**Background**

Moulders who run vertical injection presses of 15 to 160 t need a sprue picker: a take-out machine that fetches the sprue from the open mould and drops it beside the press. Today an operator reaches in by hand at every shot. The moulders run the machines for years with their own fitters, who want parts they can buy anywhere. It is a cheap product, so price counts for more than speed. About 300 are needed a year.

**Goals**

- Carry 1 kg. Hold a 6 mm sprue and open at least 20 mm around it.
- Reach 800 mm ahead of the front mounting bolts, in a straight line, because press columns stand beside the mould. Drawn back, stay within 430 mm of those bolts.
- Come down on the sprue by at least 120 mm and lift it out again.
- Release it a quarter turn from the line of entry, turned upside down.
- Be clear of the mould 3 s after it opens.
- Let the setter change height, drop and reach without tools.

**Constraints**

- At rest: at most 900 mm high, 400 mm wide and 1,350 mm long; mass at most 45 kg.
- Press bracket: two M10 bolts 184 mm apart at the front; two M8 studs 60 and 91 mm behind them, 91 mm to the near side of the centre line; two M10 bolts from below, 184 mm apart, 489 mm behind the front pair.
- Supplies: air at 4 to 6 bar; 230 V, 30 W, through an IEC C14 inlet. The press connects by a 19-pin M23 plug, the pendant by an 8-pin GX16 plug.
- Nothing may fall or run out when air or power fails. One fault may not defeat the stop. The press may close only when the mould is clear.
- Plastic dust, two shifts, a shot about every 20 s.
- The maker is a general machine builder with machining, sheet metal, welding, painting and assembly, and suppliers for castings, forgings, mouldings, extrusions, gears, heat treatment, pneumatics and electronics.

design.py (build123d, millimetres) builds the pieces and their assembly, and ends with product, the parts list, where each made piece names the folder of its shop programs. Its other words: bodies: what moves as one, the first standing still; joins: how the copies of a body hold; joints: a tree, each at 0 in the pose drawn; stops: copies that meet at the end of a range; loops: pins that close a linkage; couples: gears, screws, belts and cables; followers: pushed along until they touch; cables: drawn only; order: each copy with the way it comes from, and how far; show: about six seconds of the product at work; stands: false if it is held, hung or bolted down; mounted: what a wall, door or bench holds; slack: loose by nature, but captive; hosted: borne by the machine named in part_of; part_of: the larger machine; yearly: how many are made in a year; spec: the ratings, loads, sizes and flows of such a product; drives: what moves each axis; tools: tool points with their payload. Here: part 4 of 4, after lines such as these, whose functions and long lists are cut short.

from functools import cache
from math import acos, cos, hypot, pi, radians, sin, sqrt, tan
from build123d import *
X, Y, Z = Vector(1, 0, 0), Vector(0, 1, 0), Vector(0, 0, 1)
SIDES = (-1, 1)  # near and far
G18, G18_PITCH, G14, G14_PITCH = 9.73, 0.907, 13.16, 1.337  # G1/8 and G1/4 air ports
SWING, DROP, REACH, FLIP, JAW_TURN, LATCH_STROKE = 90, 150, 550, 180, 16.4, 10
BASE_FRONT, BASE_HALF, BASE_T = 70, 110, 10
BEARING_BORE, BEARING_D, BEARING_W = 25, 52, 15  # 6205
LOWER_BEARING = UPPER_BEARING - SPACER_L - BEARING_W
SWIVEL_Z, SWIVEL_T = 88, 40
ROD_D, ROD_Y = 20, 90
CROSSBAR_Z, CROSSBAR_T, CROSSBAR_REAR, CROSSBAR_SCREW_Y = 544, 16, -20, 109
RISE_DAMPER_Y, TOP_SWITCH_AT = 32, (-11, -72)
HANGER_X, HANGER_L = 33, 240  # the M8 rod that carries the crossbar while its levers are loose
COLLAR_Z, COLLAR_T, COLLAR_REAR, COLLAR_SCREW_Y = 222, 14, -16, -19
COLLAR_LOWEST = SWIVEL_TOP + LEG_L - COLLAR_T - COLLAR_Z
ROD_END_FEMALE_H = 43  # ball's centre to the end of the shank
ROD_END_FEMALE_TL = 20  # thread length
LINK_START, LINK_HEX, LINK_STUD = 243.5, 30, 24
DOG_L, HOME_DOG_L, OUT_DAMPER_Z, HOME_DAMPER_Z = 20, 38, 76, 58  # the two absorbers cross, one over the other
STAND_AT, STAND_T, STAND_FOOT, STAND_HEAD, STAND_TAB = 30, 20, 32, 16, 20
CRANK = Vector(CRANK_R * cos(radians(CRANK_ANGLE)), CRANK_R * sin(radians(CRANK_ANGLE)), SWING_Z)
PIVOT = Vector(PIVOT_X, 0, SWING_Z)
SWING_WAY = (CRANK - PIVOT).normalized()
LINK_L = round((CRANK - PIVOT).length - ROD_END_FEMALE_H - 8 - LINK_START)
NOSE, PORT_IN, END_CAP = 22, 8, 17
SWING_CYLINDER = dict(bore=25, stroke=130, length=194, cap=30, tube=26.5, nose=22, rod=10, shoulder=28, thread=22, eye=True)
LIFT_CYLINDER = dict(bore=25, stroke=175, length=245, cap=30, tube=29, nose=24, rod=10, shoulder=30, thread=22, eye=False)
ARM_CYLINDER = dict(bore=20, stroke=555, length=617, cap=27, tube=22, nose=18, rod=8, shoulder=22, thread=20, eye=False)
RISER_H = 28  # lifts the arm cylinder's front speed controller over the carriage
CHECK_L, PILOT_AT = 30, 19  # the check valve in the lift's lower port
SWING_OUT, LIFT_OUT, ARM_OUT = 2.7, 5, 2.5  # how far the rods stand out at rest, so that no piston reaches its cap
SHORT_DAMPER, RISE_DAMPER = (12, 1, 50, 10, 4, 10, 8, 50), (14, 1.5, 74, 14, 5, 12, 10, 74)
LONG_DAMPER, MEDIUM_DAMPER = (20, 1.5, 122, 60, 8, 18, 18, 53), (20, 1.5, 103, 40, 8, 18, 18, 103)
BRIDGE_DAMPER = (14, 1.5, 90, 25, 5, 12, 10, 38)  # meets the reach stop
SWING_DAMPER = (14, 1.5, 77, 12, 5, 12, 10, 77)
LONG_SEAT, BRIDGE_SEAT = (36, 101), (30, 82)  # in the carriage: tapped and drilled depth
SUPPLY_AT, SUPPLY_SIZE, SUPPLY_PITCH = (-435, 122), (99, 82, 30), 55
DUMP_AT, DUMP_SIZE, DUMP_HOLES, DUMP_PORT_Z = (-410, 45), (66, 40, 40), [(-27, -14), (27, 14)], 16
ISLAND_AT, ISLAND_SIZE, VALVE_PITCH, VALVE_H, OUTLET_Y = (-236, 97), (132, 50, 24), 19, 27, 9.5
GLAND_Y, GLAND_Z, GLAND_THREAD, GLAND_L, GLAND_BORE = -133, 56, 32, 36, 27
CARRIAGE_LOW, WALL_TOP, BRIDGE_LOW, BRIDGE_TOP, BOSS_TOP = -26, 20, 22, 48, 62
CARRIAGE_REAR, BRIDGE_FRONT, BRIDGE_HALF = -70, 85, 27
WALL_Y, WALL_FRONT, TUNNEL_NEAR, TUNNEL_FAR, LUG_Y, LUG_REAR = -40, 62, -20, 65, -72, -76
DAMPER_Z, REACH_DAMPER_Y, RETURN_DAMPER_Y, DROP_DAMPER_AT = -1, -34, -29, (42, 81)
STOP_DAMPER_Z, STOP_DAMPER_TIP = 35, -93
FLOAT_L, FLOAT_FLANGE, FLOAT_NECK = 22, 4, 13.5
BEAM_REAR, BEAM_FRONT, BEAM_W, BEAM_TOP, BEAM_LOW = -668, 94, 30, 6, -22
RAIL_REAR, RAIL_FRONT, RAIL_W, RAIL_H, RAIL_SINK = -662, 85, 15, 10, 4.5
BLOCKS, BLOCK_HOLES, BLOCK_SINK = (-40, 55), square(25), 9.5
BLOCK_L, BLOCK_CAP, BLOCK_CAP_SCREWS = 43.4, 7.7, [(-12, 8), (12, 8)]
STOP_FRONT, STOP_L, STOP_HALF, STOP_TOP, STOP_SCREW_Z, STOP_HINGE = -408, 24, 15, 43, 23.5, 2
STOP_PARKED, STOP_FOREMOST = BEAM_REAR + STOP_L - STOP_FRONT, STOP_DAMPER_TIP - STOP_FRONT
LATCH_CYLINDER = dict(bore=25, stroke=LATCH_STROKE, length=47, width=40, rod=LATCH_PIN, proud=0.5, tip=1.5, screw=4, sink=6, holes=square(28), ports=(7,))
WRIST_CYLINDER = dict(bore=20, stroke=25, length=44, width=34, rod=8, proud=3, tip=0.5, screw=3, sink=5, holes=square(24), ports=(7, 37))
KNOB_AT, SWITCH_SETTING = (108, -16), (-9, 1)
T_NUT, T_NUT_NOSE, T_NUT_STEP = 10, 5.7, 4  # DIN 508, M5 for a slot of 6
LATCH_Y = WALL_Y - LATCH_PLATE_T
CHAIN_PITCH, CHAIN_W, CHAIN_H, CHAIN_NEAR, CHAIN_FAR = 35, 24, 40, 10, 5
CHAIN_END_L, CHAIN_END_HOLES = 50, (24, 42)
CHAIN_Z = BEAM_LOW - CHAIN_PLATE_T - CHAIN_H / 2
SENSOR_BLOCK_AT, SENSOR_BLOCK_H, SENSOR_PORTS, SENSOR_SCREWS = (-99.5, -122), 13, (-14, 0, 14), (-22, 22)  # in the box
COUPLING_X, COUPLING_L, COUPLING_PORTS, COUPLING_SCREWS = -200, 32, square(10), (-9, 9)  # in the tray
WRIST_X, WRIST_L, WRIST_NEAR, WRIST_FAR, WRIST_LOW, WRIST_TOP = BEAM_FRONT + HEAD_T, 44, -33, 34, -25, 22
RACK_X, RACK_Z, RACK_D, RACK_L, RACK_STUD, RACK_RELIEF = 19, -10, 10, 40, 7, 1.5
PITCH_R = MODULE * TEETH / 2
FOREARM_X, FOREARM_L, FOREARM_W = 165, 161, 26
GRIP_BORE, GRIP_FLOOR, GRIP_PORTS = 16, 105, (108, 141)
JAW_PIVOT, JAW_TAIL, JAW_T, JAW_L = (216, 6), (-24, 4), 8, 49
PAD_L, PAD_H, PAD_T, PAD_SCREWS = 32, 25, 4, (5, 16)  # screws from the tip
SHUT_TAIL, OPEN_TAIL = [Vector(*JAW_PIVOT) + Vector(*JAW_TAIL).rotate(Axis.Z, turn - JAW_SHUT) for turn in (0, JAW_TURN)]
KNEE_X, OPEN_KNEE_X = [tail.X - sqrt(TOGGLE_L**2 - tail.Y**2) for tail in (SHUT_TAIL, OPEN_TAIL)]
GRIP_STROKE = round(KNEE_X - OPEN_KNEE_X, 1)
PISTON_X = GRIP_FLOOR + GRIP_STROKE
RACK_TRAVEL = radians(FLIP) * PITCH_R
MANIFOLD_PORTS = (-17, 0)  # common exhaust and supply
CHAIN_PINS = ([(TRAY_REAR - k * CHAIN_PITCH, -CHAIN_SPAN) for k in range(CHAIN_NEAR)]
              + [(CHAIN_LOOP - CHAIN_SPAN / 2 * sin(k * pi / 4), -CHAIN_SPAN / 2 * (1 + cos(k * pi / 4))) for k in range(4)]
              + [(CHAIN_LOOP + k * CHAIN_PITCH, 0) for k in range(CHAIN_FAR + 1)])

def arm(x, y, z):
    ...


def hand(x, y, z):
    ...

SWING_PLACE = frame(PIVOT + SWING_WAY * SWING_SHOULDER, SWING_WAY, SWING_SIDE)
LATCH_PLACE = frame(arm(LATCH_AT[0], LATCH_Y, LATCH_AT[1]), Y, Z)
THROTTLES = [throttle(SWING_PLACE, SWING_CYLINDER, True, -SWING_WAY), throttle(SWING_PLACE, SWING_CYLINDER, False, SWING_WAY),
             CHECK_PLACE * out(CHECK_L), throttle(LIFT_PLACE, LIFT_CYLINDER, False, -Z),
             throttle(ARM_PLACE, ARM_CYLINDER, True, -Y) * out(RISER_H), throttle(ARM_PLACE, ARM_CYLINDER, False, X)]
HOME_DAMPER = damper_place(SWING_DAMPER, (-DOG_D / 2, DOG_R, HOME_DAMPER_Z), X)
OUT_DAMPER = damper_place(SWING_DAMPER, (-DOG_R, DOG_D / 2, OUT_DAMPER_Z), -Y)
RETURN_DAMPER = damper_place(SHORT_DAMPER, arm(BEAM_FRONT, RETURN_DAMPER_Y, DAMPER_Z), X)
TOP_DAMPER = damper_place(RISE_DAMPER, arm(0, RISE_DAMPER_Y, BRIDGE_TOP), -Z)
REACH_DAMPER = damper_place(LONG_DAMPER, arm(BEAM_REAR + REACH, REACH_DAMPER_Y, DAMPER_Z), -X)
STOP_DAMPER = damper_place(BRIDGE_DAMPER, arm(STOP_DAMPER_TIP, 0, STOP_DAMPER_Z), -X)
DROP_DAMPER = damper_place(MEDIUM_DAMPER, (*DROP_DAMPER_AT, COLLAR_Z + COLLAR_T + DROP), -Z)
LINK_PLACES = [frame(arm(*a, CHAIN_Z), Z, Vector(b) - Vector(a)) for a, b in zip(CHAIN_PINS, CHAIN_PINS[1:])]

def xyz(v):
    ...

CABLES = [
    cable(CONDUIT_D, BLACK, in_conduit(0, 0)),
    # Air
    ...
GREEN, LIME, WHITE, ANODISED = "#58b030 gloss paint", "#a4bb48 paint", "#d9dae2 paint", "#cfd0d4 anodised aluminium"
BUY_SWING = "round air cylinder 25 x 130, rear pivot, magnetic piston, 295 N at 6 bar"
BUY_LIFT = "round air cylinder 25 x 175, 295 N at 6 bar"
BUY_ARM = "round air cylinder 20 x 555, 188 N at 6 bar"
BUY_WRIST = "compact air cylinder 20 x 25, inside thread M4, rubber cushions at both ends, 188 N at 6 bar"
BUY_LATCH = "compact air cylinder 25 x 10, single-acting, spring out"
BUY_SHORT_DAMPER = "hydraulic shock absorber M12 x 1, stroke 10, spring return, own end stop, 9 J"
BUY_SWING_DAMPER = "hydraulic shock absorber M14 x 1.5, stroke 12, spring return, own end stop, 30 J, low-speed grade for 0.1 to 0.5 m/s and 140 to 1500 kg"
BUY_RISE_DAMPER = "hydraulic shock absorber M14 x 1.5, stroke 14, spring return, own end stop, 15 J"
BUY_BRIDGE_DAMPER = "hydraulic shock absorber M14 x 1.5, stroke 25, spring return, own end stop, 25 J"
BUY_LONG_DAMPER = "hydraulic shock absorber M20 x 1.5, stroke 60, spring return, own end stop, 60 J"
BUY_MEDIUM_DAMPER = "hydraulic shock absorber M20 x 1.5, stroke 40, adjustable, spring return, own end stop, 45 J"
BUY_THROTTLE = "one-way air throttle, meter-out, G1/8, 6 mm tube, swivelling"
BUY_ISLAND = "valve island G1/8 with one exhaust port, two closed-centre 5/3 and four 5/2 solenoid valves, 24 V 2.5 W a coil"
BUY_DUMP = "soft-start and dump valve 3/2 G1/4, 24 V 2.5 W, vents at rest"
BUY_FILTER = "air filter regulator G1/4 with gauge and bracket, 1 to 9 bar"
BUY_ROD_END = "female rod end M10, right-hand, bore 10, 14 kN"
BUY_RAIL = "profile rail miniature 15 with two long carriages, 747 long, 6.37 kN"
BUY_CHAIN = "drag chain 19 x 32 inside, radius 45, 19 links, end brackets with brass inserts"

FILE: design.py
COPIES = {"Base stud": 2, "Stud washer": 2, "Stud nut": 2, "Spindle bearing outer ring": 2, "Cap screw": 4, "Swing absorber": 2, "Swing plunger": 2, "Swing absorber nut": 2,
          "Chassis screw": 2, "Panel screw": 2, "Cover screw": 10, "Clinch nut": 12, "Small clinch nut": 6, "Plate screw": 4, "Valve": 6, "Valve coil": 4, "Twin coil": 2,
          "Manifold screw": 2, "Valve fitting": 6, "Small valve fitting": 4, "Supply fitting": 2, "Exhaust bulkhead": 2, "Silencer": 2, "Filter screw": 2, "Filter fitting": 2,
          "Dump screw": 2, "Panel nut": 4, "Inlet screw": 2, "Supply screw": 2, "Earth stud": 4, "Earth lug": 4, "Earth nut": 4, "Standoff": 4, "Board screw": 4,
          "Conduit gland": 2, "Gland nut": 2, "Swing switch": 2, "Switch band": 2, "Throttle stem": 6, "Throttle banjo": 6, "Crank washer": 3, "Spindle bearing inner ring": 2,
          "Guide rod": 2, "Rod foot screw": 2, "Rod head screw": 2, "Post": 2, "Post screw": 12, "Crossbar lever": 2, "Nose nut": 2, "Lift tie": 3, "Absorber nut": 2,
          "Ball bush": 2, "Bush washer": 2, "Bush screw": 2, "Keeper screw": 2, "Guide block": 2, "Block cap": 4, "Block screw": 8, "Arm tie": 2, "Long absorber nut": 2,
          "Latch plate washer": 2, "Latch plate screw": 2, "Latch screw": 4, "Switch screw": 2, "Switch nut": 2, "Tray screw": 2, "Sensor block screw": 2, "Coupling screw": 2,
          "Bundle tie": 2, "Loop tie": 2, "Chain end": 2, "Outer link": 10, "Inner link": 9, "Chain screw": 2, "Rail screw": 19, "Tail screw": 4, "Head screw": 4,
          "Chain end screw": 2, "Chain plate screw": 2, "Wrist dowel": 2, "Housing screw": 4, "Catch screw": 2, "Wrist bearing outer ring": 2, "Wrist cap screw": 4,
          "Wrist cylinder screw": 4, "Wrist throttle": 2, "Wrist bearing inner ring": 2, "Grip fitting": 2, "Fork screw": 4, "Jaw pin": 2, "Jaw bush": 4, "Jaw": 2, "Jaw pad": 2,
          "Pad screw": 4, "Toggle link": 4, "Toggle spacer": 2, "Tail pin": 2}


def each(*names):
    """Every copy of the pieces named; a name with its number stands for that copy."""
    return [copy for name in names for copy in ([name] if name[-1].isdigit() else [f"{name}-{k + 1}" for k in range(COPIES.get(name, 1))])]


def female(d, pitch, at, way, length):
    return {"male": False, "d": d, "pitch": pitch, "from": xyz(at), "to": xyz(Vector(at) + way * length)}


def male(*sizes):
    return {**female(*sizes), "male": True}


def cylinder_threads(length, cap, nose, **_):
    return [male(NOSE, 1.5, (0, 0, 0), Z, nose), *[female(G18, G18_PITCH, (cap / 2 - 1, 0, z), -X, 6) for z in (-PORT_IN, PORT_IN - length)]]


def compact_threads(width, ports, **_):
    return [female(5, 0.8, (width / 2, 0, -z), -X, 5) for z in ports]


def rod_thread(pitch, rod, shoulder, thread, **_):
    return male(rod, pitch, (0, 0, shoulder), Z, thread)


def damper_thread(m, pitch, *sizes):
    return male(m, pitch, (0, 0, 0), -Z, sizes[-1])


def stand_thread(level):
    return female(*SWING_DAMPER[:2], (0, level - BASE_T, STAND_T / 2), X, STAND_HEAD)


def made(folder, material, finish, *threads):
    return {"folder": folder, "material": material, "finish": finish, **({"threads": list(threads)} if threads else {})}


def bought(name, material, finish, grams, *threads):
    return {"bought": name, "material": material, "finish": finish, "grams": grams, **({"threads": list(threads)} if threads else {})}


def joint(name, kind, on, moves, at, axis, span, **more):
    return {"name": name, "type": kind, "on": on, "moves": moves, "at": xyz(at), "axis": xyz(axis), **({"range": span} if span else {}), **more}


def plunger_joint(name, on, place, span):
    return joint(name, "slide", on, name, place.position, Plane(place).z_dir, span)


def put(names, way=None, travel=40, **more):
    names = [names] if isinstance(names, str) else names
    step = {"put": [copy for name in names for copy in ([name] if name[0] == "@" else each(name))], **more}
    return {**step, "from": xyz(way), "travel": travel} if way else step


def group(name, *steps):
    return {"group": name, "steps": list(steps)}


def numbered(name, *numbers):
    return [f"{name}-{k}" for k in numbers]

CLINCHED = {"Chassis": each("Standoff") + numbered("Clinch nut", *range(1, 7)) + numbered("Earth stud", 1, 2),
            "Rear panel": numbered("Clinch nut", *range(7, 13)) + numbered("Small clinch nut", 1, 2) + ["Earth stud-3"],
            "Cover": numbered("Small clinch nut", 3, 4, 5, 6) + ["Earth stud-4"]}
LINKS = [f"{'Inner' if k % 2 else 'Outer'} link-{k // 2 + 1}" for k in range(len(LINK_PLACES))]
STOPPED = STOP_FOREMOST // CHAIN_PITCH  # pitches of the chain, to where the reach stop ends the stroke


def chain_bend(k, extended=0):
    """The bend at the chain's pin k, with the arm out by so many pitches."""
    bends = (5.7, 39.3, 45, 45, 39.3, 5.7) if extended % 2 else (22.5, 45, 45, 45, 22.5)
    return dict(enumerate(bends)).get(k + (extended + 1) // 2 - CHAIN_NEAR, 0)


def stroke(start, end, swing=0, flip=(0, 0)):
    """The arm runs out or back, counted in pitches, and the drag chain rolls with it."""
    way, links = 1 if end > start else -1, range(1, len(LINKS) - 3)
    return [{"move": {"extend": n * CHAIN_PITCH, "swing": swing, "wrist": flip[0] + (flip[1] - flip[0]) * (n - start) / (end - start),
                      **{f"link {k + 1}": round(chain_bend(k, n) - chain_bend(k), 1) for k in links}}, "seconds": 0.05, "steady": True} for n in range(start + way, end + way, way)]


def jaw_group(name, k, s):
    links = numbered("Toggle link", 2 * k - 1, 2 * k)
    return group(name, put(f"Jaw-{k}"), put(f"Jaw pad-{k}", -s * Y), put(numbered("Pad screw", 2 * k - 1, 2 * k), s * Y), put(f"Tail pin-{k}", Z),
                 put(f"Toggle spacer-{k}", s * Z), put(links[0], -Z), put(links[1], Z))


def throttle_step(k):
    return put([f"Throttle stem-{k}", f"Throttle banjo-{k}"], Plane(THROTTLES[k - 1]).z_dir, 20)


product = {
    "name": "Sprue picker",
    "yearly": 300,
    "part_of": "vertical injection moulding press",
    "stands": False,
    "mounted": each("Base plate", "Base stud"),
    "pieces": {
        "Base plate": made("base_plate", "mild steel S235", LIME),
        "Pedestal": made("pedestal", "mild steel S235", LIME),
        "Damper stand": made("damper_stand", "mild steel S235", LIME, stand_thread(OUT_DAMPER_Z)),
        "Home stand": made("home_stand", "mild steel S235", LIME, stand_thread(HOME_DAMPER_Z)),
        "Base stud": {"bought": "ROD M8x35", "finish": "zinc steel", "hosted": True},
        "Stud washer": bought("large washer ISO 7093 M8", "steel", "zinc steel", 6.2),
        "Stud nut": {"bought": "ISO4032 M8", "finish": "zinc steel"},
        "Spindle bearing outer ring": {"bought": "BEARING 6205"},
        "Outer spacer": made("outer_spacer", "mild steel S235", "steel"),
        "Bearing cap": made("bearing_cap", "free-cutting steel 11SMnPb30", "blackened steel"),
        "Cap screw": {"bought": "ISO10642 M5x12", "finish": "blackened steel"},
        "Swing absorber": bought(BUY_SWING_DAMPER, "steel", "blackened steel", 65, damper_thread(*SWING_DAMPER)),
        "Swing plunger": bought(BUY_SWING_DAMPER, "steel", "steel", 9),
        "Swing absorber nut": bought("lock nut M14 x 1.5", "steel", "blackened steel", 4.5, female(14, 1.5, (0, 0, 0), Z, 6)),
        "Short absorber": bought(BUY_SHORT_DAMPER, "steel", "blackened steel", 30, damper_thread(*SHORT_DAMPER)),
        "Short plunger": bought(BUY_SHORT_DAMPER, "steel", "steel", 5),
        "Short absorber nut": bought("lock nut M12 x 1", "steel", "zinc steel", 1.8, female(12, 1, (0, 0, 0), Z, 4)),
        "Chassis": made("chassis", "steel DC01", LIME),
        "Rear panel": made("rear_panel", "steel DC01", GREEN),
        "Chassis screw": {"bought": "ISO7380 M5x10"},
        "Panel screw": {"bought": "ISO7380 M5x12"},
        "Cover": made("cover", "steel DC01", GREEN),
        "Cover front": made("cover_front", "steel DC01", GREEN),
        "Cover screw": {"bought": "ISO7380 M4x6", "finish": "zinc steel"},
        "Clinch nut": {"bought": "CLINCH M4"},
        "Small clinch nut": {"bought": "CLINCH M3"},
        "Rating plate": made("rating_plate", "aluminium 5052-H32", "#45484a anodised aluminium"),
        "Plate screw": {"bought": "ISO7380 M3x5", "finish": "zinc steel"},
        "Pivot post": made("pivot_post", "steel C45", "zinc steel"),
        "Pivot screw": {"bought": "ISO10642 M10x25", "finish": "blackened steel"},
        "Pivot clip": {"bought": "DIN6799 6"},
        "Manifold": bought(BUY_ISLAND, "aluminium", "#5c6058 anodised aluminium", 330, *[female(G18, G18_PITCH, (-ISLAND_SIZE[0] / 2, y, ISLAND_SIZE[2] / 2), X, 7) for y in MANIFOLD_PORTS]),
        "Valve": bought(BUY_ISLAND, "aluminium", "#5c6058 anodised aluminium", 66, *[female(G18, G18_PITCH, (0, y, VALVE_H), -Z, 8) for y in (-OUTLET_Y, OUTLET_Y)]),
        "Valve coil": bought(BUY_ISLAND, "PA6 over copper", "black plastic", 55),
        "Twin coil": bought(BUY_ISLAND, "PA6 over copper", "black plastic", 70),
        "Manifold screw": {"bought": "ISO4762 M4x35", "finish": "blackened steel"},
        "Valve fitting": bought("push-in fitting G1/8, 6 mm tube", "brass and acetal", "#2a5fb0 plastic", 8, male(G18, G18_PITCH, (0, 0, 0), -Z, 6)),
        "Branch fitting": bought("push-in Y fitting G1/8, two 6 mm tubes, swivelling", "brass and acetal", "#2a5fb0 plastic", 14, male(G18, G18_PITCH, (0, 0, 0), -Z, 6)),
        "Small valve fitting": bought("push-in fitting G1/8, 4 mm tube", "brass and acetal", "#2a5fb0 plastic", 8, male(G18, G18_PITCH, (0, 0, 0), -Z, 6)),
        "Valve plug": bought("blanking plug G1/8", "brass", "nickel", 6, male(G18, G18_PITCH, (0, 0, 0), -Z, 5)),
        "Silencer": bought("sintered silencer G1/8", "bronze", "bronze", 9, male(G18, G18_PITCH, (0, 0, 0), -Z, 5)),
        "Supply fitting": bought("push-in fitting G1/8, 8 mm tube", "brass", "nickel", 12, male(G18, G18_PITCH, (0, 0, 0), -Z, 6)),
        "Exhaust elbow": bought("push-in elbow G1/8, 8 mm tube, swivelling", "PBT and brass", "black plastic", 12, male(G18, G18_PITCH, (0, 0, 0), -Z, 6.5)),
        "Exhaust bulkhead": bought("push-in bulkhead connector, 8 mm tube, inside thread G1/8", "brass", "nickel", 34, male(16, 1, (0, 0, 0), -Z, 18), female(G18, G18_PITCH, (0, 0, 10), -Z, 7)),
        "Inlet elbow": bought("push-in elbow G1/4, 8 mm tube, swivelling", "PBT and brass", "black plastic", 20, male(G14, G14_PITCH, (0, 0, 0), -Z, 8.5)),
        "Filter regulator": bought(BUY_FILTER, "aluminium", "dark grey paint", 190, *[female(G14, G14_PITCH, (-26, s * 20, 0), -s * Y, 10) for s in SIDES], female(34, 1.5, (-26, 0, -14), Z, 6)),
        "Filter bowl": bought(BUY_FILTER, "PC", "clear", 18, male(34, 1.5, (0, 0, 0), Z, 6)),
        "Filter screw": {"bought": "ISO7380 M4x6"},
        "Filter fitting": bought("push-in fitting G1/4, 8 mm tube", "brass", "nickel", 16, male(G14, G14_PITCH, (0, 0, 0), -Z, 8)),
        "Dump valve": bought(BUY_DUMP, "aluminium", "dark grey paint", 270, *[female(G14, G14_PITCH, (s * DUMP_SIZE[0] / 2, 0, DUMP_PORT_Z), -s * X, 10) for s in SIDES],
                             female(G18, G18_PITCH, (10, -DUMP_SIZE[1] / 2, DUMP_PORT_Z), Y, 7)),
        "Dump elbow": bought("push-in elbow G1/4, 8 mm tube, swivelling", "PBT and brass", "black plastic", 20, male(G14, G14_PITCH, (0, 0, 0), -Z, 8.5)),
        "Dump screw": {"bought": "ISO4762 M4x50", "finish": "blackened steel"},
        "Air bulkhead": bought("push-in bulkhead union, 8 mm tube", "brass", "nickel", 32, male(16, 1, (0, 0, 0), -Z, 22)),
        "Socket": bought("GX16 panel socket, 8 pins, 125 V 4 A", "zinc", "nickel", 9, male(16, 1, (0, 0, 0), -Z, 12)),
        "Press socket": bought("M23 panel socket, 19 pins, 100 V 8 A, M20 x 1.5", "zinc", "nickel", 35, male(20, 1.5, (0, 0, 0), -Z, 12)),
        "Socket nut": bought("lock nut M20 x 1.5, 3 high", "brass", "nickel", 4.6, female(20, 1.5, (0, 0, 0), Z, 3)),
        "Panel nut": bought("lock nut M16 x 1", "steel", "zinc steel", 2.6, female(16, 1, (0, 0, 0), Z, 3)),
        "Stop button": bought("one-piece emergency stop button 22 mm, 2 NC, 24 V 3 A", "PA6", "red plastic", 40, male(22, 1, (0, 0, 0), -Z, 12)),
        "Button nut": bought("lock nut M22 x 1", "PA6", "black plastic", 1.8, female(22, 1, (0, 0, 0), Z, 6)),
        "Mains inlet": bought("IEC C14 inlet with two-pole switch and 1 A fuse, 250 V, with insulating boot", "PA6", "black plastic", 28),
        "Inlet screw": {"bought": "ISO7380 M3x8"},
        "Power supply": bought("enclosed power supply 230 V to 24 V 50 W, with terminal cover", "aluminium", "aluminium", 230, *[female(3, 0.5, (s * SUPPLY_PITCH / 2, 0, 0), Z, 5) for s in SIDES]),
        "Supply screw": {"bought": "ISO7380 M3x6"},
        "Earth stud": {"bought": "STUD M4x10"},
        "Earth lug": bought("ring terminal M4, 2.5 mm2", "copper", "tin", 1),
        "Earth nut": bought("nut M4 with a captive toothed washer", "steel", "zinc steel", 1, female(4, 0.7, (0, 0, 0), Z, 4)),
        "Standoff": {"bought": "STANDOFF M3x12"},
        "Control board": made("control_board", "FR4", "green"),
        "Board screw": {"bought": "ISO7380 M3x6"},
        "Conduit gland": bought("conduit fitting M32 x 1.5 for 34.5 mm corrugated conduit", "PA6", "black plastic", 28, male(GLAND_THREAD, 1.5, (0, 0, 0), -Z, 9)),
        "Gland nut": bought("lock nut M32 x 1.5", "PA6", "black plastic", 3.2, female(32, 1.5, (0, 0, 0), Z, 6)),
        "Swing cylinder": bought(BUY_SWING, "stainless steel and aluminium", "aluminium", 230, *cylinder_threads(**SWING_CYLINDER)[1:]),
        "Swing switch": bought("reed switch for round cylinders, 24 V 0.1 A", "PA6", "black plastic", 5),
        "Switch band": bought("cable tie 4.5 x 150", "PA6", "black plastic", 1),
        "Throttle stem": bought(BUY_THROTTLE, "brass", "#c9bf98 nickel", 14, male(G18, G18_PITCH, (0, 0, 0), -Z, 5.5)),
        "Throttle banjo": bought(BUY_THROTTLE, "PBT", "black plastic", 5),
        "Swing rod": bought(BUY_SWING, "stainless steel", "chrome", 155, rod_thread(1.25, **SWING_CYLINDER)),
        "Swing jam nut": {"bought": "ISO4035 M10x1.25"},
        "Swing link": made("swing_link", "free-cutting steel 11SMnPb30", "zinc steel", female(10, 1.25, (0, 0, 0), Z, 19), male(10, 1.5, (0, 0, LINK_L + 3), Z, LINK_STUD - 3)),
        "Link jam nut": {"bought": "ISO4035 M10"},
        "Rod end": bought(BUY_ROD_END, "steel", "zinc steel", 55, female(10, 1.5, (0, 0, -ROD_END_FEMALE_H), Z, ROD_END_FEMALE_TL)),
        "Rod end ball": bought(BUY_ROD_END, "bearing steel", "chrome", 17),
        "Crank bolt": {"bought": "ISO4017 M10x45", "finish": "zinc steel"},
        "Crank washer": {"bought": "ISO7089 M10", "finish": "zinc steel"},
        "Crank nut": {"bought": "ISO4032 M10", "finish": "zinc steel"},
        "Spindle": made("spindle", "steel C45", "blackened steel", male(BEARING_BORE, 1.5, (0, 0, LOWER_BEARING - 11 - SWIVEL_Z), Z, 12)),
        "Spindle bearing inner ring": {"bought": "BEARING 6205"},
        "Inner spacer": made("inner_spacer", "mild steel S235", "steel"),
        "Spindle nut": bought("self-locking slotted nut GUK M25 x 1.5", "steel", "zinc steel", 45, female(BEARING_BORE, 1.5, (0, 0, 0), Z, 10.5)),
        "Swivel plate": made("swivel_plate", "aluminium 6061-T6", ANODISED),
        "Boss screw": {"bought": "ISO4762 M10x35", "finish": "blackened steel"},
        "Swing dog": made("swing_dog", "steel C45", "blackened steel"),
        "Dog screw": {"bought": "ISO4762 M8x25", "finish": "blackened steel"},
        "Home dog": made("home_dog", "steel C45", "blackened steel"),
        "Home dog screw": {"bought": "ISO4762 M8x45", "finish": "blackened steel"},
        "Guide rod": made("guide_rod", "hardened shaft steel", "chrome"),
        "Rod foot screw": {"bought": "ISO4762 M8x35", "finish": "blackened steel"},
        "Rod head screw": {"bought": "ISO4762 M8x20", "finish": "blackened steel"},
        "Post": made("post", "aluminium 6063-T6", ANODISED),
        "Post screw": {"bought": "ISO4762 M6x30", "finish": "blackened steel"},
        "Top plate": made("top_plate", "aluminium 6061-T6", LIME),
        "Crossbar": made("crossbar", "aluminium 6061-T6", ANODISED, female(14, 1.5, (0, RISE_DAMPER_Y, 0), Z, CROSSBAR_T), female(8, 1, (*TOP_SWITCH_AT, 0), Z, CROSSBAR_T),
                         female(8, 1.25, (HANGER_X, 0, 0), Z, CROSSBAR_T)),
        "Crossbar lever": bought("clamping lever M6 x 35, 65 long", "zinc and steel", "black paint", 62, male(6, 1, (0, 0, 0), -Z, 35)),
        "Hanger rod": bought("threaded rod M8 x 240", "steel", "zinc steel", 77, male(8, 1.25, (0, 0, 0), Z, HANGER_L)),
        "Hanger lock nut": {"bought": "ISO4035 M8"},
        "Hand nut": bought("high knurled nut M8, 30 across, 18 high", "steel", "zinc steel", 52, female(8, 1.25, (0, 0, 0), Z, 18)),
        "Hanger end nut": bought("self-locking nut M8", "steel", "zinc steel", 6, female(8, 1.25, (0, 0, 0), Z, 8)),
        "Stop collar": made("stop_collar", "steel C45", "nickel"),
        "Collar leg": {"bought": "ISO2338 5x50"},
        "Collar lever": bought("clamping lever M6 x 25, flat handle", "zinc and steel", "black paint", 32, male(6, 1, (0, 0, 0), -Z, 25)),
        "Lift cylinder": bought(BUY_LIFT, "aluminium", ANODISED, 240, *cylinder_threads(**LIFT_CYLINDER)),
        "Check valve": bought("pilot-operated air check valve G1/8, 6 mm pilot tube, with manual release", "aluminium and brass", "black plastic", 26,
                              male(G18, G18_PITCH, (0, 0, 0), -Z, 5.5), female(G18, G18_PITCH, (0, 0, CHECK_L), -Z, 7)),
        "Nose nut": bought("lock nut M22 x 1.5", "steel", "blackened steel", 11.8, female(22, 1.5, (0, 0, 0), Z, 6)),
        "Top switch": bought("inductive proximity switch M8 x 1, factor 1, 2 mm on aluminium, PNP, 24 V, M8 plug", "brass", "nickel", 14, male(8, 1, (0, 0, 0), Z, 50)),
        "Top switch nut": bought("lock nut M8 x 1", "steel", "zinc steel", 1.7, female(8, 1, (0, 0, 0), Z, 4)),
        "Lift tie": bought("cable tie 4.5 x 150", "PA6", "white plastic", 1),
        "Rise absorber": bought(BUY_RISE_DAMPER, "steel", "blackened steel", 62, damper_thread(*RISE_DAMPER)),
        "Rise plunger": bought(BUY_RISE_DAMPER, "steel", "blackened steel", 9),
        "Absorber nut": bought("lock nut M14 x 1.5", "steel", "blackened steel", 4.5, female(14, 1.5, (0, 0, 0), Z, 6)),
        "Carriage": made("carriage", "aluminium 6061-T6", WHITE, female(20, 1.5, (LUG_REAR, REACH_DAMPER_Y, DAMPER_Z), X, LONG_SEAT[0]),
                         female(20, 1.5, (*DROP_DAMPER_AT, CARRIAGE_LOW), Z, WALL_TOP - CARRIAGE_LOW), female(12, 1, (WALL_FRONT, RETURN_DAMPER_Y, DAMPER_Z), -X, 29),
                         female(14, 1.5, (CARRIAGE_REAR, 0, STOP_DAMPER_Z), X, BRIDGE_SEAT[0])),
        "Ball bush": bought("linear ball bush 20 x 32 x 80, long, 1400 N", "bearing steel", "ground steel", 180),
        "Bush washer": bought("large washer ISO 7093 M5", "steel", "zinc steel", 1.5),
        "Bush screw": {"bought": "ISO4762 M5x10", "finish": "blackened steel"},
        "Lift rod": bought(BUY_LIFT, "stainless steel", "chrome", 185, rod_thread(1.25, **LIFT_CYLINDER)),
        "Lift jam nut": {"bought": "ISO4035 M10x1.25"},
        "Floating nut": made("floating_nut", "free-cutting steel 11SMnPb30", "zinc steel", female(10, 1.25, (0, 0, 0), Z, FLOAT_L)),
        "Keeper": made("keeper", "mild steel S235", "zinc steel"),
        "Keeper screw": {"bought": "ISO4762 M5x20", "finish": "blackened steel"},
        "Guide block": bought(BUY_RAIL, "bearing steel", "ground steel", 86, *[female(3, 0.5, (x, y, BRIDGE_LOW - BEAM_TOP), -Z, 4.5) for x, y in BLOCK_HOLES],
                              *[female(2, 0.4, (s * BLOCK_L / 2, *at), -s * X, 5) for s in SIDES for at in BLOCK_CAP_SCREWS]),
        "Block cap": bought(BUY_RAIL, "acetal", "#8e2430 plastic", 3, *[male(2, 0.4, (BLOCK_L / 2, *at), -X, 4) for at in BLOCK_CAP_SCREWS]),
        "Block screw": {"bought": "ISO4762 M3x20", "finish": "blackened steel"},
        "Arm cylinder": bought(BUY_ARM, "stainless steel and aluminium", "stainless steel", 400, *cylinder_threads(**ARM_CYLINDER)),
        "Port riser": bought("extension nipple G1/8, 28 mm", "brass", "nickel", 15, male(G18, G18_PITCH, (0, 0, 0), -Z, 5.5), female(G18, G18_PITCH, (0, 0, RISER_H), -Z, 7)),
        "Arm tie": bought("cable tie 4.5 x 120", "PA6", "white plastic", 1),
        "Reach absorber": bought(BUY_LONG_DAMPER, "steel", "blackened steel", 200, damper_thread(*LONG_DAMPER)),
        "Reach plunger": bought(BUY_LONG_DAMPER, "steel", "chrome", 36),
        "Reach cap": bought(BUY_LONG_DAMPER, "acetal", "black plastic", 4),
        "Drop absorber": bought(BUY_MEDIUM_DAMPER, "steel", "blackened steel", 180, damper_thread(*MEDIUM_DAMPER)),
        "Drop plunger": bought(BUY_MEDIUM_DAMPER, "steel", "chrome", 36),
        "Drop cap": bought(BUY_MEDIUM_DAMPER, "acetal", "black plastic", 4),
        "Drop adjuster": bought(BUY_MEDIUM_DAMPER, "aluminium", "#2a9db0 anodised aluminium", 4),
        "Long absorber nut": bought("lock nut M20 x 1.5", "steel", "blackened steel", 8.6, female(20, 1.5, (0, 0, 0), Z, 6)),
        "Stop absorber": bought(BUY_BRIDGE_DAMPER, "steel", "blackened steel", 75, damper_thread(*BRIDGE_DAMPER)),
        "Stop plunger": bought(BUY_BRIDGE_DAMPER, "steel", "blackened steel", 12),
        "Latch plate": made("latch_plate", "mild steel S235", "#a9a79a nickel"),
        "Latch plate washer": {"bought": "ISO7089 M6", "finish": "stainless steel"},
        "Latch plate screw": {"bought": "ISO4762 M6x16", "finish": "stainless steel"},
        "Latch cylinder": bought(BUY_LATCH, "aluminium", ANODISED, 135, *compact_threads(**LATCH_CYLINDER)),
        "Latch pin": bought(BUY_LATCH, "stainless steel", "stainless steel", 30),
        "Latch screw": {"bought": "ISO4762 M4x45", "finish": "blackened steel"},
        "Latch elbow": bought("push-in elbow M5, 6 mm tube, swivelling", "PBT and brass", "black plastic", 6, male(5, 0.8, (0, 0, 0), -Z, 4)),
        "Switch bracket": made("switch_bracket", "steel DC01", "zinc steel"),
        "Star knob": bought("star knob 26 with a long hub, M5 x 10", "PA6 and steel", "black plastic", 9, male(5, 0.8, (0, 0, 0), -Z, 10)),
        "T-nut": bought("nut for T-slots DIN 508, M5, slot 6", "steel", "blackened steel", 3.7, female(5, 0.8, (0, 0, -T_NUT_STEP), Z, 2 * T_NUT_STEP)),
        "Home switch": bought("flat inductive proximity switch, 5 mm, PNP, 24 V, M8 plug", "ABS", "#e08a34 plastic", 18),
        "Switch screw": {"bought": "ISO4762 M3x12", "finish": "blackened steel"},
        "Switch nut": {"bought": "ISO4032 M3"},
        "Chain tray": made("chain_tray", "steel DC01", GREEN),
        "Junction box": made("junction_box", "steel DC01", GREEN),
        "Gland plate": made("gland_plate", "steel DC01", GREEN),
        "Tray ear": made("tray_ear", "mild steel S235", GREEN),
        "Tray screw": {"bought": "ISO4762 M5x16", "finish": "blackened steel"},
        "Sensor block": bought("sensor distributor, three M8 sockets, 5-core cable, 24 V 2 A", "PA6", "black plastic", 15, *[female(3, 0.5, (0, y, 0), Z, 8) for y in SENSOR_SCREWS]),
        "Sensor block screw": {"bought": "ISO7380 M3x8"},
        "Tube coupling": bought("push-in multi-connector, four 4 mm tubes", "PBT", "black plastic", 24, *[female(3, 0.5, (x, 0, -CHAIN_H / 2), Z, 8) for x in COUPLING_SCREWS]),
        "Coupling screw": {"bought": "ISO7380 M3x8"},
        **{name: bought("cable tie 2.5 x 100", "PA6", "white plastic", 0.2) for name in ("Riser tie", "Bundle tie", "Latch tie", "Loop tie")},
        "Chain end": bought(BUY_CHAIN, "PA6-GF30", "black plastic", 16, *[female(3, 0.5, (x, 0, s * CHAIN_H / 2), -s * Z, 6) for x in CHAIN_END_HOLES for s in SIDES]),
        "Outer link": bought(BUY_CHAIN, "PA6-GF30", "black plastic", 12),
        "Inner link": bought(BUY_CHAIN, "PA6-GF30", "black plastic", 12),
        "Chain screw": {"bought": "ISO7380 M3x8"},
        "Beam": made("beam", "aluminium 6063-T6", ANODISED),
        "Rail": bought(BUY_RAIL, "bearing steel", "ground steel", 790),
        "Rail screw": {"bought": "ISO4762 M3x12", "finish": "blackened steel"},
        "Tail plate": made("tail_plate", "aluminium 6061-T6", ANODISED),
        "Tail screw": {"bought": "ISO4762 M4x12", "finish": "blackened steel"},
        "Head plate": made("head_plate", "aluminium 6061-T6", ANODISED),
        "Head screw": {"bought": "ISO4762 M4x16", "finish": "blackened steel"},
        "Arm rod": bought(BUY_ARM, "stainless steel", "chrome", 270, rod_thread(1.25, **ARM_CYLINDER)),
        "Arm jam nut": {"bought": "ISO4035 M8"},
        "Chain plate": made("chain_plate", "aluminium 5052-H32", ANODISED),
        "Chain end screw": {"bought": "ISO10642 M3x8"},
        "Chain plate screw": {"bought": "ISO7380 M3x8"},
        "Wrist housing": made("wrist_housing", "aluminium 6061-T6", ANODISED),
        "Wrist dowel": {"bought": "ISO2338 4x16"},
        "Housing screw": {"bought": "ISO4762 M5x16", "finish": "blackened steel"},
        "Catch plate": made("catch_plate", "steel C45", "blackened steel"),
        "Catch screw": {"bought": "ISO10642 M4x12"},
        "Wrist bearing outer ring": {"bought": "BEARING 6901"},
        "Wrist cap": made("wrist_cap", "aluminium 6061-T6", ANODISED),
        "Wrist cap screw": {"bought": "ISO10642 M3x10"},
        "Wrist cylinder": bought(BUY_WRIST, "aluminium", ANODISED, 98, *compact_threads(**WRIST_CYLINDER)),
        "Wrist cylinder screw": {"bought": "ISO4762 M3x45", "finish": "blackened steel"},
        "Wrist throttle": bought("one-way air throttle, meter-out, M5, 4 mm tube, swivelling", "PBT and brass", "black plastic", 7, male(5, 0.8, (0, 0, 0), -Z, 4)),
        "Reach stop": made("reach_stop", "steel C45", "#b9b6a8 nickel"),
        "Reach lever": bought("clamping lever M6 x 25, 45 long, with thrust bearing", "zinc and steel", "#c9bf98 nickel", 36, male(6, 1, (0, 0, 0), -Z, 25)),
        "Wrist rod": bought(BUY_WRIST, "stainless steel", "stainless steel", 28, female(4, 0.7, (0, 0, WRIST_CYLINDER["proud"]), -Z, 9)),
        "Rack": made("rack", "alloy steel 42CrMo4", "steel"),
        "Wrist shaft": made("wrist_shaft", "alloy steel 42CrMo4", "blackened steel"),
        "Wrist bearing inner ring": {"bought": "BEARING 6901"},
        "Forearm": made("forearm", "aluminium 6061-T6", ANODISED),
        "Cross screw": {"bought": "ISO4762 M5x25", "finish": "blackened steel"},
        "Grip fitting": bought("miniature push-in fitting M5, 4 mm tube", "brass", "nickel", 3, male(5, 0.8, (0, 0, 0), -Z, 3.5)),
        "Grip switch": bought("solid-state cylinder switch in a flat case with a slotted hole, 2.5 mT, hysteresis 0.3 mm, PNP, 24 V", "PA6", "black plastic", 3),
        "Grip plug": bought("keyed in-line connector, 3 pins, 24 V 1 A", "PA6", "#e3e08a plastic", 1),
        "Grip switch screw": {"bought": "ISO7380 M3x10"},
        "Gland bush": made("gland_bush", "brass C360", "brass"),
        "Gland seal": {"bought": "ORING 14x1.5"},
        "Rod seal": {"bought": "ORING 7.8x1.5"},
        "Fork": made("fork", "aluminium 6061-T6", "#a8a8a4 anodised aluminium"),
        "Fork screw": {"bought": "ISO4762 M3x20", "finish": "blackened steel"},
        "Jaw pin": bought("hardened dowel pin 4 m6 x 28, steel, ISO 8734", "hardened steel", "ground steel", 2.8),
        "Jaw bush": made("jaw_bush", "stainless steel 303", "stainless steel"),
        "Piston": made("piston", "stainless steel 303", "stainless steel"),
        "Piston seal": {"bought": "ORING 13x1.5"},
        "Piston magnet": bought("ring magnet 15 x 6 x 5, magnetised along, neodymium", "neodymium", "nickel", 5.6),
        "Knee pin": bought("hardened dowel pin 3 m6 x 18, steel, ISO 8734", "hardened steel", "ground steel", 1),
        "Jaw": made("jaw", "wear steel 450 HB", "#d5d2c6 nickel"),
        "Jaw pad": made("jaw_pad", "steel C45", "#bdb9a8 nickel"),
        "Pad screw": {"bought": "ISO4762 M2.5x5", "finish": "blackened steel"},
        "Toggle link": made("toggle_link", "wear steel 450 HB", "blackened steel"),
        "Toggle spacer": made("toggle_spacer", "stainless steel 303", "stainless steel"),
        "Tail pin": bought("hardened dowel pin 3 m6 x 18, steel, ISO 8734", "hardened steel", "ground steel", 1),
    },
    "bodies": {
        "base": ["Base plate-1"],
        "carriage": each("Short absorber", "Short absorber nut", "Conduit gland-2", "Gland nut-2", "Throttle stem-5", "Throttle stem-6", "Throttle banjo-5", "Throttle banjo-6",
            "Nose nut-2", "Absorber nut-2", "Carriage", "Ball bush", "Bush washer", "Bush screw", "Lift rod", "Lift jam nut", "Floating nut", "Keeper", "Keeper screw",
            "Guide block", "Block cap", "Block screw", "Arm cylinder", "Port riser", "Arm tie", "Reach absorber", "Drop absorber", "Drop adjuster", "Long absorber nut", "Stop absorber",
            "Latch plate", "Latch plate washer", "Latch plate screw", "Latch cylinder", "Latch screw", "Latch elbow", "Chain tray", "Junction box", "Gland plate", "Tray ear",
            "Tray screw", "Sensor block", "Sensor block screw", "Tube coupling", "Coupling screw", "Riser tie", "Bundle tie-1", "Latch tie", "Chain end-1", "Chain screw"),
        "switch setting": each("Switch bracket", "Star knob", "T-nut", "Home switch", "Switch screw", "Switch nut"),
        "home plunger": each("Swing plunger-1"),
        "out plunger": each("Swing plunger-2"),
        "return plunger": each("Short plunger"),
        "swing barrel": each("Swing cylinder", "Swing switch", "Switch band", "Throttle stem-1", "Throttle stem-2", "Throttle banjo-1", "Throttle banjo-2"),
        "frame": each("Throttle stem-3", "Throttle stem-4", "Throttle banjo-3", "Throttle banjo-4", "Rod end ball", "Crank bolt", "Crank washer", "Crank nut", "Spindle",
            "Spindle bearing inner ring", "Inner spacer", "Spindle nut", "Swivel plate", "Boss screw", "Swing dog", "Dog screw", "Home dog", "Home dog screw", "Guide rod", "Rod foot screw",
            "Rod head screw", "Post", "Post screw", "Top plate", "Crossbar", "Crossbar lever", "Lift cylinder", "Nose nut-1", "Top switch", "Top switch nut", "Lift tie",
            "Check valve", "Bundle tie-2", "Rise absorber", "Absorber nut-1", "Hanger rod", "Hanger lock nut", "Hand nut", "Hanger end nut"),
        "swing rod": each("Swing rod", "Swing jam nut", "Swing link", "Link jam nut", "Rod end"),
        "drop stop": each("Stop collar", "Collar leg", "Collar lever"),
        "rise plunger": each("Rise plunger"),
        "reach plunger": each("Reach plunger", "Reach cap"),
        "drop plunger": each("Drop plunger", "Drop cap"),
        "stop plunger": each("Stop plunger"),
        "latch pin": each("Latch pin"),
        "arm": each("Chain end-2", "Beam", "Rail", "Rail screw", "Tail plate", "Tail screw", "Head plate", "Head screw", "Arm rod", "Arm jam nut", "Chain plate", "Chain end screw",
            "Chain plate screw", "Wrist housing", "Wrist dowel", "Housing screw", "Catch plate", "Catch screw", "Wrist bearing outer ring", "Wrist cap", "Wrist cap screw",
            "Wrist cylinder", "Wrist cylinder screw", "Wrist throttle", "Loop tie"),
        "reach stop": each("Reach stop", "Reach lever"),
        "rack": each("Wrist rod", "Rack"),
        "hand": each("Wrist shaft", "Wrist bearing inner ring", "Forearm", "Cross screw", "Grip fitting", "Grip switch", "Grip switch screw", "Gland bush", "Gland seal", "Rod seal",
            "Grip plug", "Fork", "Fork screw", "Jaw pin", "Jaw bush"),
        "piston": each("Piston", "Piston seal", "Piston magnet", "Knee pin"),
        "near jaw": each("Jaw-1", "Jaw pad-1", "Pad screw-1", "Pad screw-2"),
        "far jaw": each("Jaw-2", "Jaw pad-2", "Pad screw-3", "Pad screw-4"),
        "near link": each("Toggle link-1", "Toggle link-2", "Toggle spacer-1", "Tail pin-1"),
        "far link": each("Toggle link-3", "Toggle link-4", "Toggle spacer-2", "Tail pin-2"),
        **{f"link {k + 1}": [copy] for k, copy in enumerate(LINKS)},
    },
    "joins": [
        # Fillet welds
        *[["Base plate-1", copy, "weld"] for copy in each("Pedestal", "Damper stand", "Home stand")], ["Cover-1", "Cover front-1", "weld"],
        ["Tray ear-1", "Junction box-1", "weld"], ["Junction box-1", "Gland plate-1", "weld"], *[["Chain tray-1", copy, "weld"] for copy in ("Tray ear-1", "Gland plate-1")],
        # Clinched into the sheet
        *[[copy, f"{sheet}-1", "press"] for sheet, copies in CLINCHED.items() for copy in copies],
        # Screws and rod threads on what moves are set with thread locker, unless a lock nut holds them
        ["Pivot clip-1", "Pivot post-1", "snap"],
        *[[copy, "Spindle-1", "press"] for copy in each("Spindle bearing inner ring")], *[[copy, "Wrist shaft-1", "press"] for copy in each("Wrist bearing inner ring")],
        ["Swivel plate-1", "Spindle-1", "clamp"], ["Collar leg-1", "Stop collar-1", "press"],
        ["Hanger rod-1", "Crossbar-1", "glue"],  # thread locker besides its lock nut, as the hand nut turns on it
        *[["Crossbar-1", copy, "clamp"] for copy in each("Guide rod")],
        *[[f"Switch band-{k}", copy, "tie"] for k in (1, 2) for copy in ("Swing cylinder-1", f"Swing switch-{k}")],
        *[[copy, "Lift cylinder-1", "tie"] for copy in each("Lift tie")], *[[copy, "Arm cylinder-1", "tie"] for copy in each("Arm tie")],
        *[[copy, "Head plate-1", "press"] for copy in each("Wrist dowel")], *[[copy, "Fork-1", "press"] for copy in each("Jaw pin")],
        *[[f"Throttle banjo-{k + 1}", f"Throttle stem-{k + 1}", "press"] for k in range(len(THROTTLES))],  # each swivels stiffly on its seals
        ["Knee pin-1", "Piston-1", "press"], ["Piston magnet-1", "Piston-1", "glue"], *[[f"Tail pin-{(k + 1) // 2}", f"Toggle link-{k}", "press"] for k in (1, 2, 3, 4)],
    ],
    "joints": [
        joint("swing", "hinge", "base", "frame", (0, 0, SWIVEL_Z), -Z, [0, SWING]),
        joint("lift", "slide", "frame", "carriage", arm(0, 0, 0), Z, [-DROP, 0]),
        joint("extend", "slide", "carriage", "arm", arm(0, 0, BEAM_TOP + RAIL_H), X, [0, REACH], after={"latch": -LATCH_STROKE, "reach stop": STOP_PARKED}),
        joint("wrist", "hinge", "arm", "hand", arm(WRIST_X + RACK_X, 0, 0), X, [0, FLIP]),
        joint("grip", "slide", "hand", "piston", hand(PISTON_X, 0, 0), -X, [0, GRIP_STROKE]),
        joint("latch", "slide", "carriage", "latch pin", LATCH_PLACE.position, Y, [-LATCH_STROKE, 0]),
        joint("reach stop", "slide", "arm", "reach stop", arm(STOP_FRONT, 0, BEAM_TOP + RAIL_H), X, [STOP_PARKED, STOP_FOREMOST], holds_by=["Reach stop-1", "Rail-1"]),
        joint("drop stop", "slide", "frame", "drop stop", (0, ROD_Y, COLLAR_Z), Z, [COLLAR_LOWEST, DROP], holds_by=["Stop collar-1", "Guide rod-2"]),
        joint("switch setting", "slide", "carriage", "switch setting", arm(KNOB_AT[0], LATCH_Y, KNOB_AT[1]), X, list(SWITCH_SETTING), holds_by=["Switch bracket-1", "Latch plate-1"]),
        joint("swing barrel", "hinge", "base", "swing barrel", PIVOT, Z, [-4, 4]),
        joint("swing rod", "slide", "swing barrel", "swing rod", SWING_PLACE.position, SWING_WAY, [-SWING_OUT, SWING_CYLINDER["stroke"] - SWING_OUT]),
        joint("rack", "slide", "arm", "rack", arm(WRIST_X + RACK_X, 0, RACK_Z), Y, [0, RACK_TRAVEL]),
        *[joint(name, "hinge", "hand", name, hand(JAW_PIVOT[0], s * JAW_PIVOT[1], 0), s * Z, [0, JAW_TURN + 0.5]) for name, s in (("near jaw", -1), ("far jaw", 1))],
        *[joint(name, "hinge", "piston", name, hand(KNEE_X, 0, 0), -s * Z, [0, 55]) for name, s in (("near link", -1), ("far link", 1))],
        plunger_joint("home plunger", "base", HOME_DAMPER, [0, SWING_DAMPER[3]]),
        plunger_joint("out plunger", "base", OUT_DAMPER, [-SWING_DAMPER[3], 0]),
        plunger_joint("rise plunger", "frame", TOP_DAMPER, [0, RISE_DAMPER[3]]),
        plunger_joint("drop plunger", "carriage", DROP_DAMPER, [-MEDIUM_DAMPER[3], 0]),
        plunger_joint("return plunger", "carriage", RETURN_DAMPER, [0, SHORT_DAMPER[3]]),
        plunger_joint("reach plunger", "carriage", REACH_DAMPER, [-LONG_DAMPER[3], 0]),
        plunger_joint("stop plunger", "carriage", STOP_DAMPER, [-BRIDGE_DAMPER[3], 0]),
        *[joint(f"link {k + 1}", "hinge", f"link {k}" if k else "carriage", f"link {k + 1}", place.position, -Z, [-2 - chain_bend(k), 47 - chain_bend(k)],
                **{"limp" if k else "slack": True})
          for k, place in enumerate(LINK_PLACES)],
    ],
    "loops": [
        {"between": [f"link {len(LINKS)}", "arm"], "at": xyz(arm(*CHAIN_PINS[-1], CHAIN_Z)), "axis": xyz(Z)},
        {"between": ["swing rod", "frame"], "at": xyz(CRANK), "axis": xyz(Z)},
        *[{"between": [f"{side} link", f"{side} jaw"], "at": xyz(hand(SHUT_TAIL.X, s * SHUT_TAIL.Y, 0)), "axis": xyz(Z)} for side, s in (("near", -1), ("far", 1))],
    ],
    "couples": [{"follows": "rack", "drive": "wrist", "ratio": radians(PITCH_R), "between": ["Rack-1", "Wrist shaft-1"]}],
    "followers": [{"joint": name, "between": pair, "toward": 1} for name, pair in {
        "home plunger": ["Swing plunger-1", "Home dog-1"], "out plunger": ["Swing plunger-2", "Swing dog-1"], "rise plunger": ["Rise plunger-1", "Carriage-1"],
        "drop plunger": ["Drop cap-1", "Stop collar-1"], "return plunger": ["Short plunger-1", "Head plate-1"], "reach plunger": ["Reach cap-1", "Tail plate-1"],
        "stop plunger": ["Stop plunger-1", "Reach stop-1"]}.items()],
    "stops": [
        {"joint": "reach stop", "at": STOP_PARKED, "between": ["Reach stop-1", "Tail plate-1"]},
        {"joint": "reach stop", "at": STOP_FOREMOST, "between": ["Reach stop-1", "Stop plunger-1"]},
        {"joint": "drop stop", "at": COLLAR_LOWEST, "between": ["Collar leg-1", "Swivel plate-1"]},
        {"joint": "drop stop", "at": DROP, "between": ["Stop collar-1", "Drop cap-1"]},
        *[{"joint": "switch setting", "at": end, "between": ["T-nut-1", "Latch plate-1"]} for end in SWITCH_SETTING],
    ],
    # On the weaker stroke and the shortest lever: rated at 5 bar, peak at 6. Air draws the latch pin back; its spring, 30 N, sets it
    "drives": [
        {"joint": "swing", "by": ["Swing cylinder-1", "Swing rod-1"], "rated": 11, "peak": 13, "speed": 120},
        {"joint": "lift", "by": ["Lift cylinder-1", "Lift rod-1"], "rated": 206, "peak": 247, "speed": 300},
        {"joint": "extend", "by": ["Arm cylinder-1", "Arm rod-1"], "rated": 132, "peak": 158, "speed": 1200},
        {"joint": "wrist", "by": ["Wrist cylinder-1", "Wrist rod-1"], "rated": 1.0, "peak": 1.2, "speed": 450},
        {"joint": "grip", "by": ["Forearm-1", "Piston-1"], "rated": 75, "peak": 90, "speed": 60},
        {"joint": "latch", "by": ["Latch cylinder-1", "Latch pin-1"], "rated": 175, "peak": 215, "speed": 100},
    ],
    "tools": [{"on": "Fork-1", "at": xyz(hand(JAW_PIVOT[0] + JAW_L - PAD_L / 2, 0, 0)), "payload_kg": 1}],
    # Air: 4 to 6 bar, filter regulator, bulkhead, dump valve, manifold. Both exhausts are piped to silencers outside the rear panel. Swing, lift, extend and wrist are meter-out.
    # Closed-centre 5/3 valves feed swing and extend (6 mm), which stay where they are when their coils drop. 5/2 valves feed lift and latch (6 mm), wrist and grip (4 mm);
    # they rest at carriage up, latch set, wrist level and jaws shut. A check valve in the lift's lower port holds the carriage without air; the down line opens it.
    # 230 V, 0.5 A: inlet with switch and 1 A fuse to the supply; earth to its own stud on the chassis, with straps to studs on rear panel and cover.
    # 24 V, 2.2 A from that supply: board J1, 2 A fuse. Coils, 0.1 A each and seven at once: J3 to J8 and the dump valve on J17, each sunk by a transistor.
    # Stop circuit, two channels: the pendant's stop (J14), the panel's button (J2), and the press's stop and guard gate (J18) in series hold the force-guided relays K3 and K4,
    # whose contacts in series feed all coils. Once dropped, by any of these or by loss of power, they come back only through the pendant's start key, which K5 checks against them;
    # the controller then opens the dump valve and homes lift, arm and swing in turn. K6 gives the picker's two stop buttons to the press's stop circuit (J18).
    # Mould closing (J15, fused) is permitted through two force-guided contacts in series, K1 from the controller and K7 straight from the arm-back or the swing-out switch, both read back.
    # 5 V, 0.1 A from U2 on the board: controller U1, pendant line U3 and program memory U4.
    # Switches, 24 V, PNP or reed to plus, 5 mA into an optocoupler each: swing home J9, swing out J10; J11 goes up the conduit to the sensor block in the junction box,
    # where carriage up, arm back and sprue held (drag chain, and a plug at the wrist) plug in. The four thin tubes part at the coupling in the tray.
    # The pendant has the GX16 socket and the press the M23 one. The picker runs inside the press's guard, and the pendant hangs outside it.
    "cables": CABLES,
    "order": [
        put("Base plate"), put("Pedestal", Z), put(["Damper stand", "Home stand"], Z), put("Pivot post", Z), put("Pivot screw", -Z), put("Base stud", Z), put("Stud washer", Z), put("Stud nut", Z),
        group("spindle", put("Spindle"), put(["Spindle bearing inner ring-2", "Spindle bearing outer ring-2"], -Z, 70), put("Inner spacer", -Z, 60), put("Outer spacer", -Z, 60),
              put(["Spindle bearing inner ring-1", "Spindle bearing outer ring-1"], -Z), put("Spindle nut", -Z)),
        put("@spindle", Z, 80), put("Bearing cap", Z, 60), put("Cap screw", Z),
        put(["Swing absorber-1", "Swing plunger-1"], X, 70), put("Swing absorber nut-1", X), put(["Swing absorber-2", "Swing plunger-2"], -Y, 70), put("Swing absorber nut-2", -Y, 50),

        group("chassis", put("Chassis"), put(numbered("Clinch nut", 1, 2, 3), Y), put(numbered("Clinch nut", 4, 5, 6), -Y), put(["Standoff", *numbered("Earth stud", 1, 2)], -Z),
              put("Power supply", Z), put("Supply screw", -Z), put(numbered("Earth lug", 1, 2), Z), put(numbered("Earth nut", 1, 2), Z)),
        put("@chassis", Z, 120), put("Chassis screw", Z), put("Control board", Z), put("Board screw", Z),
        group("dump", put("Dump valve"), put("Filter fitting-2", -X), put("Dump elbow", X), put("Supply fitting-2", -Y)),
        put("@dump", Z, 80), put("Dump screw", Z, 60),
        group("valves", put(["Manifold", "Valve", "Valve coil", "Twin coil"]), put(["Valve fitting", "Branch fitting", "Small valve fitting", "Valve plug"], Z), put(["Exhaust elbow", "Supply fitting-1"], -X)),
        put("@valves", Z, 80), put("Manifold screw", Z),
        group("swing drive", put(["Swing cylinder", "Swing rod"]), put("Swing jam nut", SWING_WAY), put("Swing link", SWING_WAY), put("Link jam nut", SWING_WAY),
              put(["Rod end", "Rod end ball"], SWING_WAY), throttle_step(1), throttle_step(2), put("Swing switch", Z), put("Switch band", in_place="tied"),
              put("Crank bolt", -Z, 50), put("Crank washer-1", Z), put("Crank washer-2", Z)),
        put("@swing drive", Z), put("Pivot clip", -X),
        group("swivel", put("Swivel plate"), put("Guide rod", Z), put("Rod foot screw", -Z), put(["Swing dog", "Home dog"], -Z), put(["Dog screw", "Home dog screw"], -Z, 60)),
        put("@swivel", Z, 80), put("Boss screw", -Y), put("Crank washer-3", Z), put("Crank nut", Z),
        group("collar", put("Stop collar"), put("Collar leg", -Z, 20)), put("@collar", Z, 480), put("Collar lever", -X),

        group("piston", put("Piston"), put("Piston magnet", -X), put("Piston seal", -X)),
        group("gland", put("Gland bush"), put("Gland seal", -X), put("Rod seal", X)),
        jaw_group("near jaw", 1, -1), jaw_group("far jaw", 2, 1),
        group("gripper", put("Forearm"), put("@piston", X, 60), put("@gland", X, 60), put("Fork", X, 50), put("Fork screw", X, 90), put("@near jaw", -Y), put("@far jaw", Y),
              put(numbered("Jaw bush", 1, 2), -Y), put(numbered("Jaw bush", 3, 4), Y), put("Jaw pin", Z), put("Knee pin", Z), put("Grip fitting", -Y), put("Grip switch", Y), put("Grip switch screw", Y)),
        group("pinion", put("Wrist shaft"), put(["Wrist bearing inner ring-2", "Wrist bearing outer ring-2"], X, 70)),
        group("rack drive", put(["Wrist cylinder", "Wrist rod"]), put("Rack", -Y), put("Wrist throttle", -X)),
        group("wrist", put("Wrist housing"), put(["Wrist bearing inner ring-1", "Wrist bearing outer ring-1"], X, 50), put("@rack drive", Y, 80), put("Wrist cylinder screw", Y, 60),
              put("@pinion", X, 50), put("Wrist cap", X, 60), put("Wrist cap screw", X), put("Catch plate", -Y), put("Catch screw", -Y)),
        group("chain bracket", put("Chain plate"), put("Chain end-2", -Z), put("Chain end screw", Z)),
        group("arm", put("Beam"), put(["Rail", "Guide block", "Block cap"], Z), put(numbered("Rail screw", *range(1, 16)), Z),
              put(numbered("Rail screw", 16, 17, 18, 19), Z, aside={copy: [-200, 0, 0] for copy in each("Guide block", "Block cap")}), put("Reach stop", -X, 270), put("Reach lever", -Y),
              put("Tail plate", -X), put("Tail screw", -X), put("Head plate", X), put("Head screw", X), put("Wrist dowel", X), put("@wrist", X), put("Housing screw", -X),
              put("@gripper", X), put("Cross screw", -Y), put("@chain bracket", -Z), put("Chain plate screw", -Z)),
        group("carriage", put("Carriage"), put("Ball bush", Z, 90), put("Bush washer", Z), put("Bush screw", Z), put(["Stop absorber", "Stop plunger"], -X, 90), put("Absorber nut-2", -X, 60),
              put(["Short absorber", "Short plunger"], X), put("Short absorber nut", X),
              put(["Reach absorber", "Reach plunger", "Reach cap"], -X, 110), put("Long absorber nut-1", -X, 110),
              put(["Drop absorber", "Drop plunger", "Drop cap", "Drop adjuster"], -Z, 100), put("Long absorber nut-2", -Z, 100),
              put("Floating nut", Z), put("Keeper", path=[[30, 0, 0], [0, 0, 40]]), put("Keeper screw", Z),
              put("@arm", -Z, 80), put("Block screw", Z),
              put("Nose nut-2", Y), put("Arm jam nut", Y), put(["Arm cylinder", "Arm rod"], -X, 140), put("Port riser", Z), throttle_step(5), throttle_step(6), put("Arm tie", in_place="tied")),
        put("@carriage", Z, 340),
        group("crossbar", put("Crossbar"), put(["Lift cylinder", "Lift rod"], Z, 70), put("Nose nut-1", -Z, 50), put("Lift jam nut", -Z),
              put(["Rise absorber", "Rise plunger"], -Z, 50), put("Absorber nut-1", -Z, 50), put("Top switch", Z, 50), put("Top switch nut", -Z),
              put("Hanger rod", Z), put("Hanger lock nut", Z, 240)),
        put("@crossbar", Z, 170), put("Crossbar lever", -X), put("Top plate", Z, 160), put("Rod head screw", Z), put("Hand nut", Z, 120), put("Hanger end nut", Z),
        put("Post-1", -Y), put("Post-2", Y), put(numbered("Post screw", *range(1, 7)), -Y), put(numbered("Post screw", *range(7, 13)), Y),
        put("Check valve", -X, 20), throttle_step(3), throttle_step(4), put("Lift tie", in_place="tied"),
        group("switch", put("Switch bracket"), put("Home switch", Z), put("Switch screw", Z), put("Switch nut", -Z)),
        group("latch", put("Latch plate"), put(["Latch cylinder", "Latch pin"], -Y), put("Latch screw", -Y, 50), put("@switch", Z, 50), put("T-nut", Y), put("Star knob", -Y), put("Latch elbow", Z)),
        put("@latch", -Y), put("Latch plate washer", -Y), put("Latch plate screw", -Y),
        group("box", put("Junction box"), put("Gland plate", -X)),
        group("tray", put("Tray ear"), put("@box", -Y), put("Chain tray", -X), put("Conduit gland-2", -X), put("Gland nut-2", path=[[12, 0, 0], [0, 0, 60]]),
              put(["Sensor block", "Tube coupling", "Chain end-1"], Z, 70), put(["Sensor block screw", "Coupling screw", "Chain screw"], -Z)),
        put("@tray", -Y), put("Tray screw", -Y),
        put(LINKS, in_place="wound"),  # the links snap together and onto the end brackets
        put("Grip plug", -Y), put(["Riser tie", "Bundle tie", "Latch tie", "Loop tie"], in_place="tied"),

        group("panel", put("Rear panel"), put("Clinch nut-7", Y), put("Clinch nut-8", -Y), put(numbered("Clinch nut", 9, 10), -Z, 10),
              put([*numbered("Clinch nut", 11, 12), *numbered("Small clinch nut", 1, 2)], X), put("Earth stud-3", -X), put("Earth lug-3", X), put("Earth nut-3", X)),
        put("@panel", -X), put("Panel screw", Z), put(["Conduit gland-1", "Air bulkhead", "Exhaust bulkhead", "Socket", "Press socket", "Stop button", "Mains inlet"], -X, 50),
        put(["Gland nut-1", "Panel nut", "Socket nut", "Button nut"], path=[[48, 0, 0], [0, 0, 160]]), put("Silencer", -X),
        put("Inlet screw", -X), put(["Filter regulator", "Filter bowl"], -X), put("Filter screw", -X), put("Filter fitting-1", -Y, 15), put("Inlet elbow", Y, 15),
        group("cover", put("Cover"), put("Cover front", X), put(numbered("Small clinch nut", 3, 4, 5, 6), -Z), put("Earth stud-4", Y), put("Earth lug-4", -Y), put("Earth nut-4", -Y),
              put("Rating plate", Z), put("Plate screw", Z)),
        put("@cover", Z, 160), put(numbered("Cover screw", 1, 2, 3, 7), -Y), put(numbered("Cover screw", 4, 5, 6, 8), Y), put(numbered("Cover screw", 9, 10), Z),
    ],
    # Reach in, drop on the sprue, grip, pull it free, draw back, swing out, flip, let go, swing home
    "show": [
        {"move": {"latch": -LATCH_STROKE, "grip": GRIP_STROKE, "swing": 0}, "seconds": 0.3}, *stroke(0, STOPPED), {"move": {"lift": -DROP}, "seconds": 0.5},
        {"move": {"grip": 0}, "seconds": 0.3}, {"move": {"lift": 0}, "seconds": 0.5}, *stroke(STOPPED, 0), {"move": {"swing": SWING}, "seconds": 0.8},
        *stroke(0, STOPPED, SWING, (0, FLIP)), {"move": {"grip": GRIP_STROKE}, "seconds": 0.3}, *stroke(STOPPED, 0, SWING, (FLIP, 0)), {"move": {"swing": 0, "grip": 0, "latch": 0}, "seconds": 0.8},
    ],
    "spec": {"grams": 38000, "volts": 230, "watts": 30, "flows": [
        {"of": "air", "bar": 6, "in": xyz(hand(x, -FOREARM_W / 2 - 6, 0)), "out": xyz(hand(x, -GRIP_BORE / 2 + 1.5, 0)), "bore": 2} for x in GRIP_PORTS],
        "loads": [{"in": "Forearm-1", "bar": 6}, {"on": "Pivot post-1", "newtons": 295, "way": xyz(-SWING_WAY), "at": xyz(PIVOT)},
                  {"on": "Reach stop-1", "newtons": 400, "way": xyz(-X), "at": xyz(arm(STOP_FRONT, 0, STOP_DAMPER_Z))},
                  {"on": "Stop collar-1", "newtons": 500, "way": xyz(-Z), "at": [*DROP_DAMPER_AT, COLLAR_Z + COLLAR_T]}]},
}
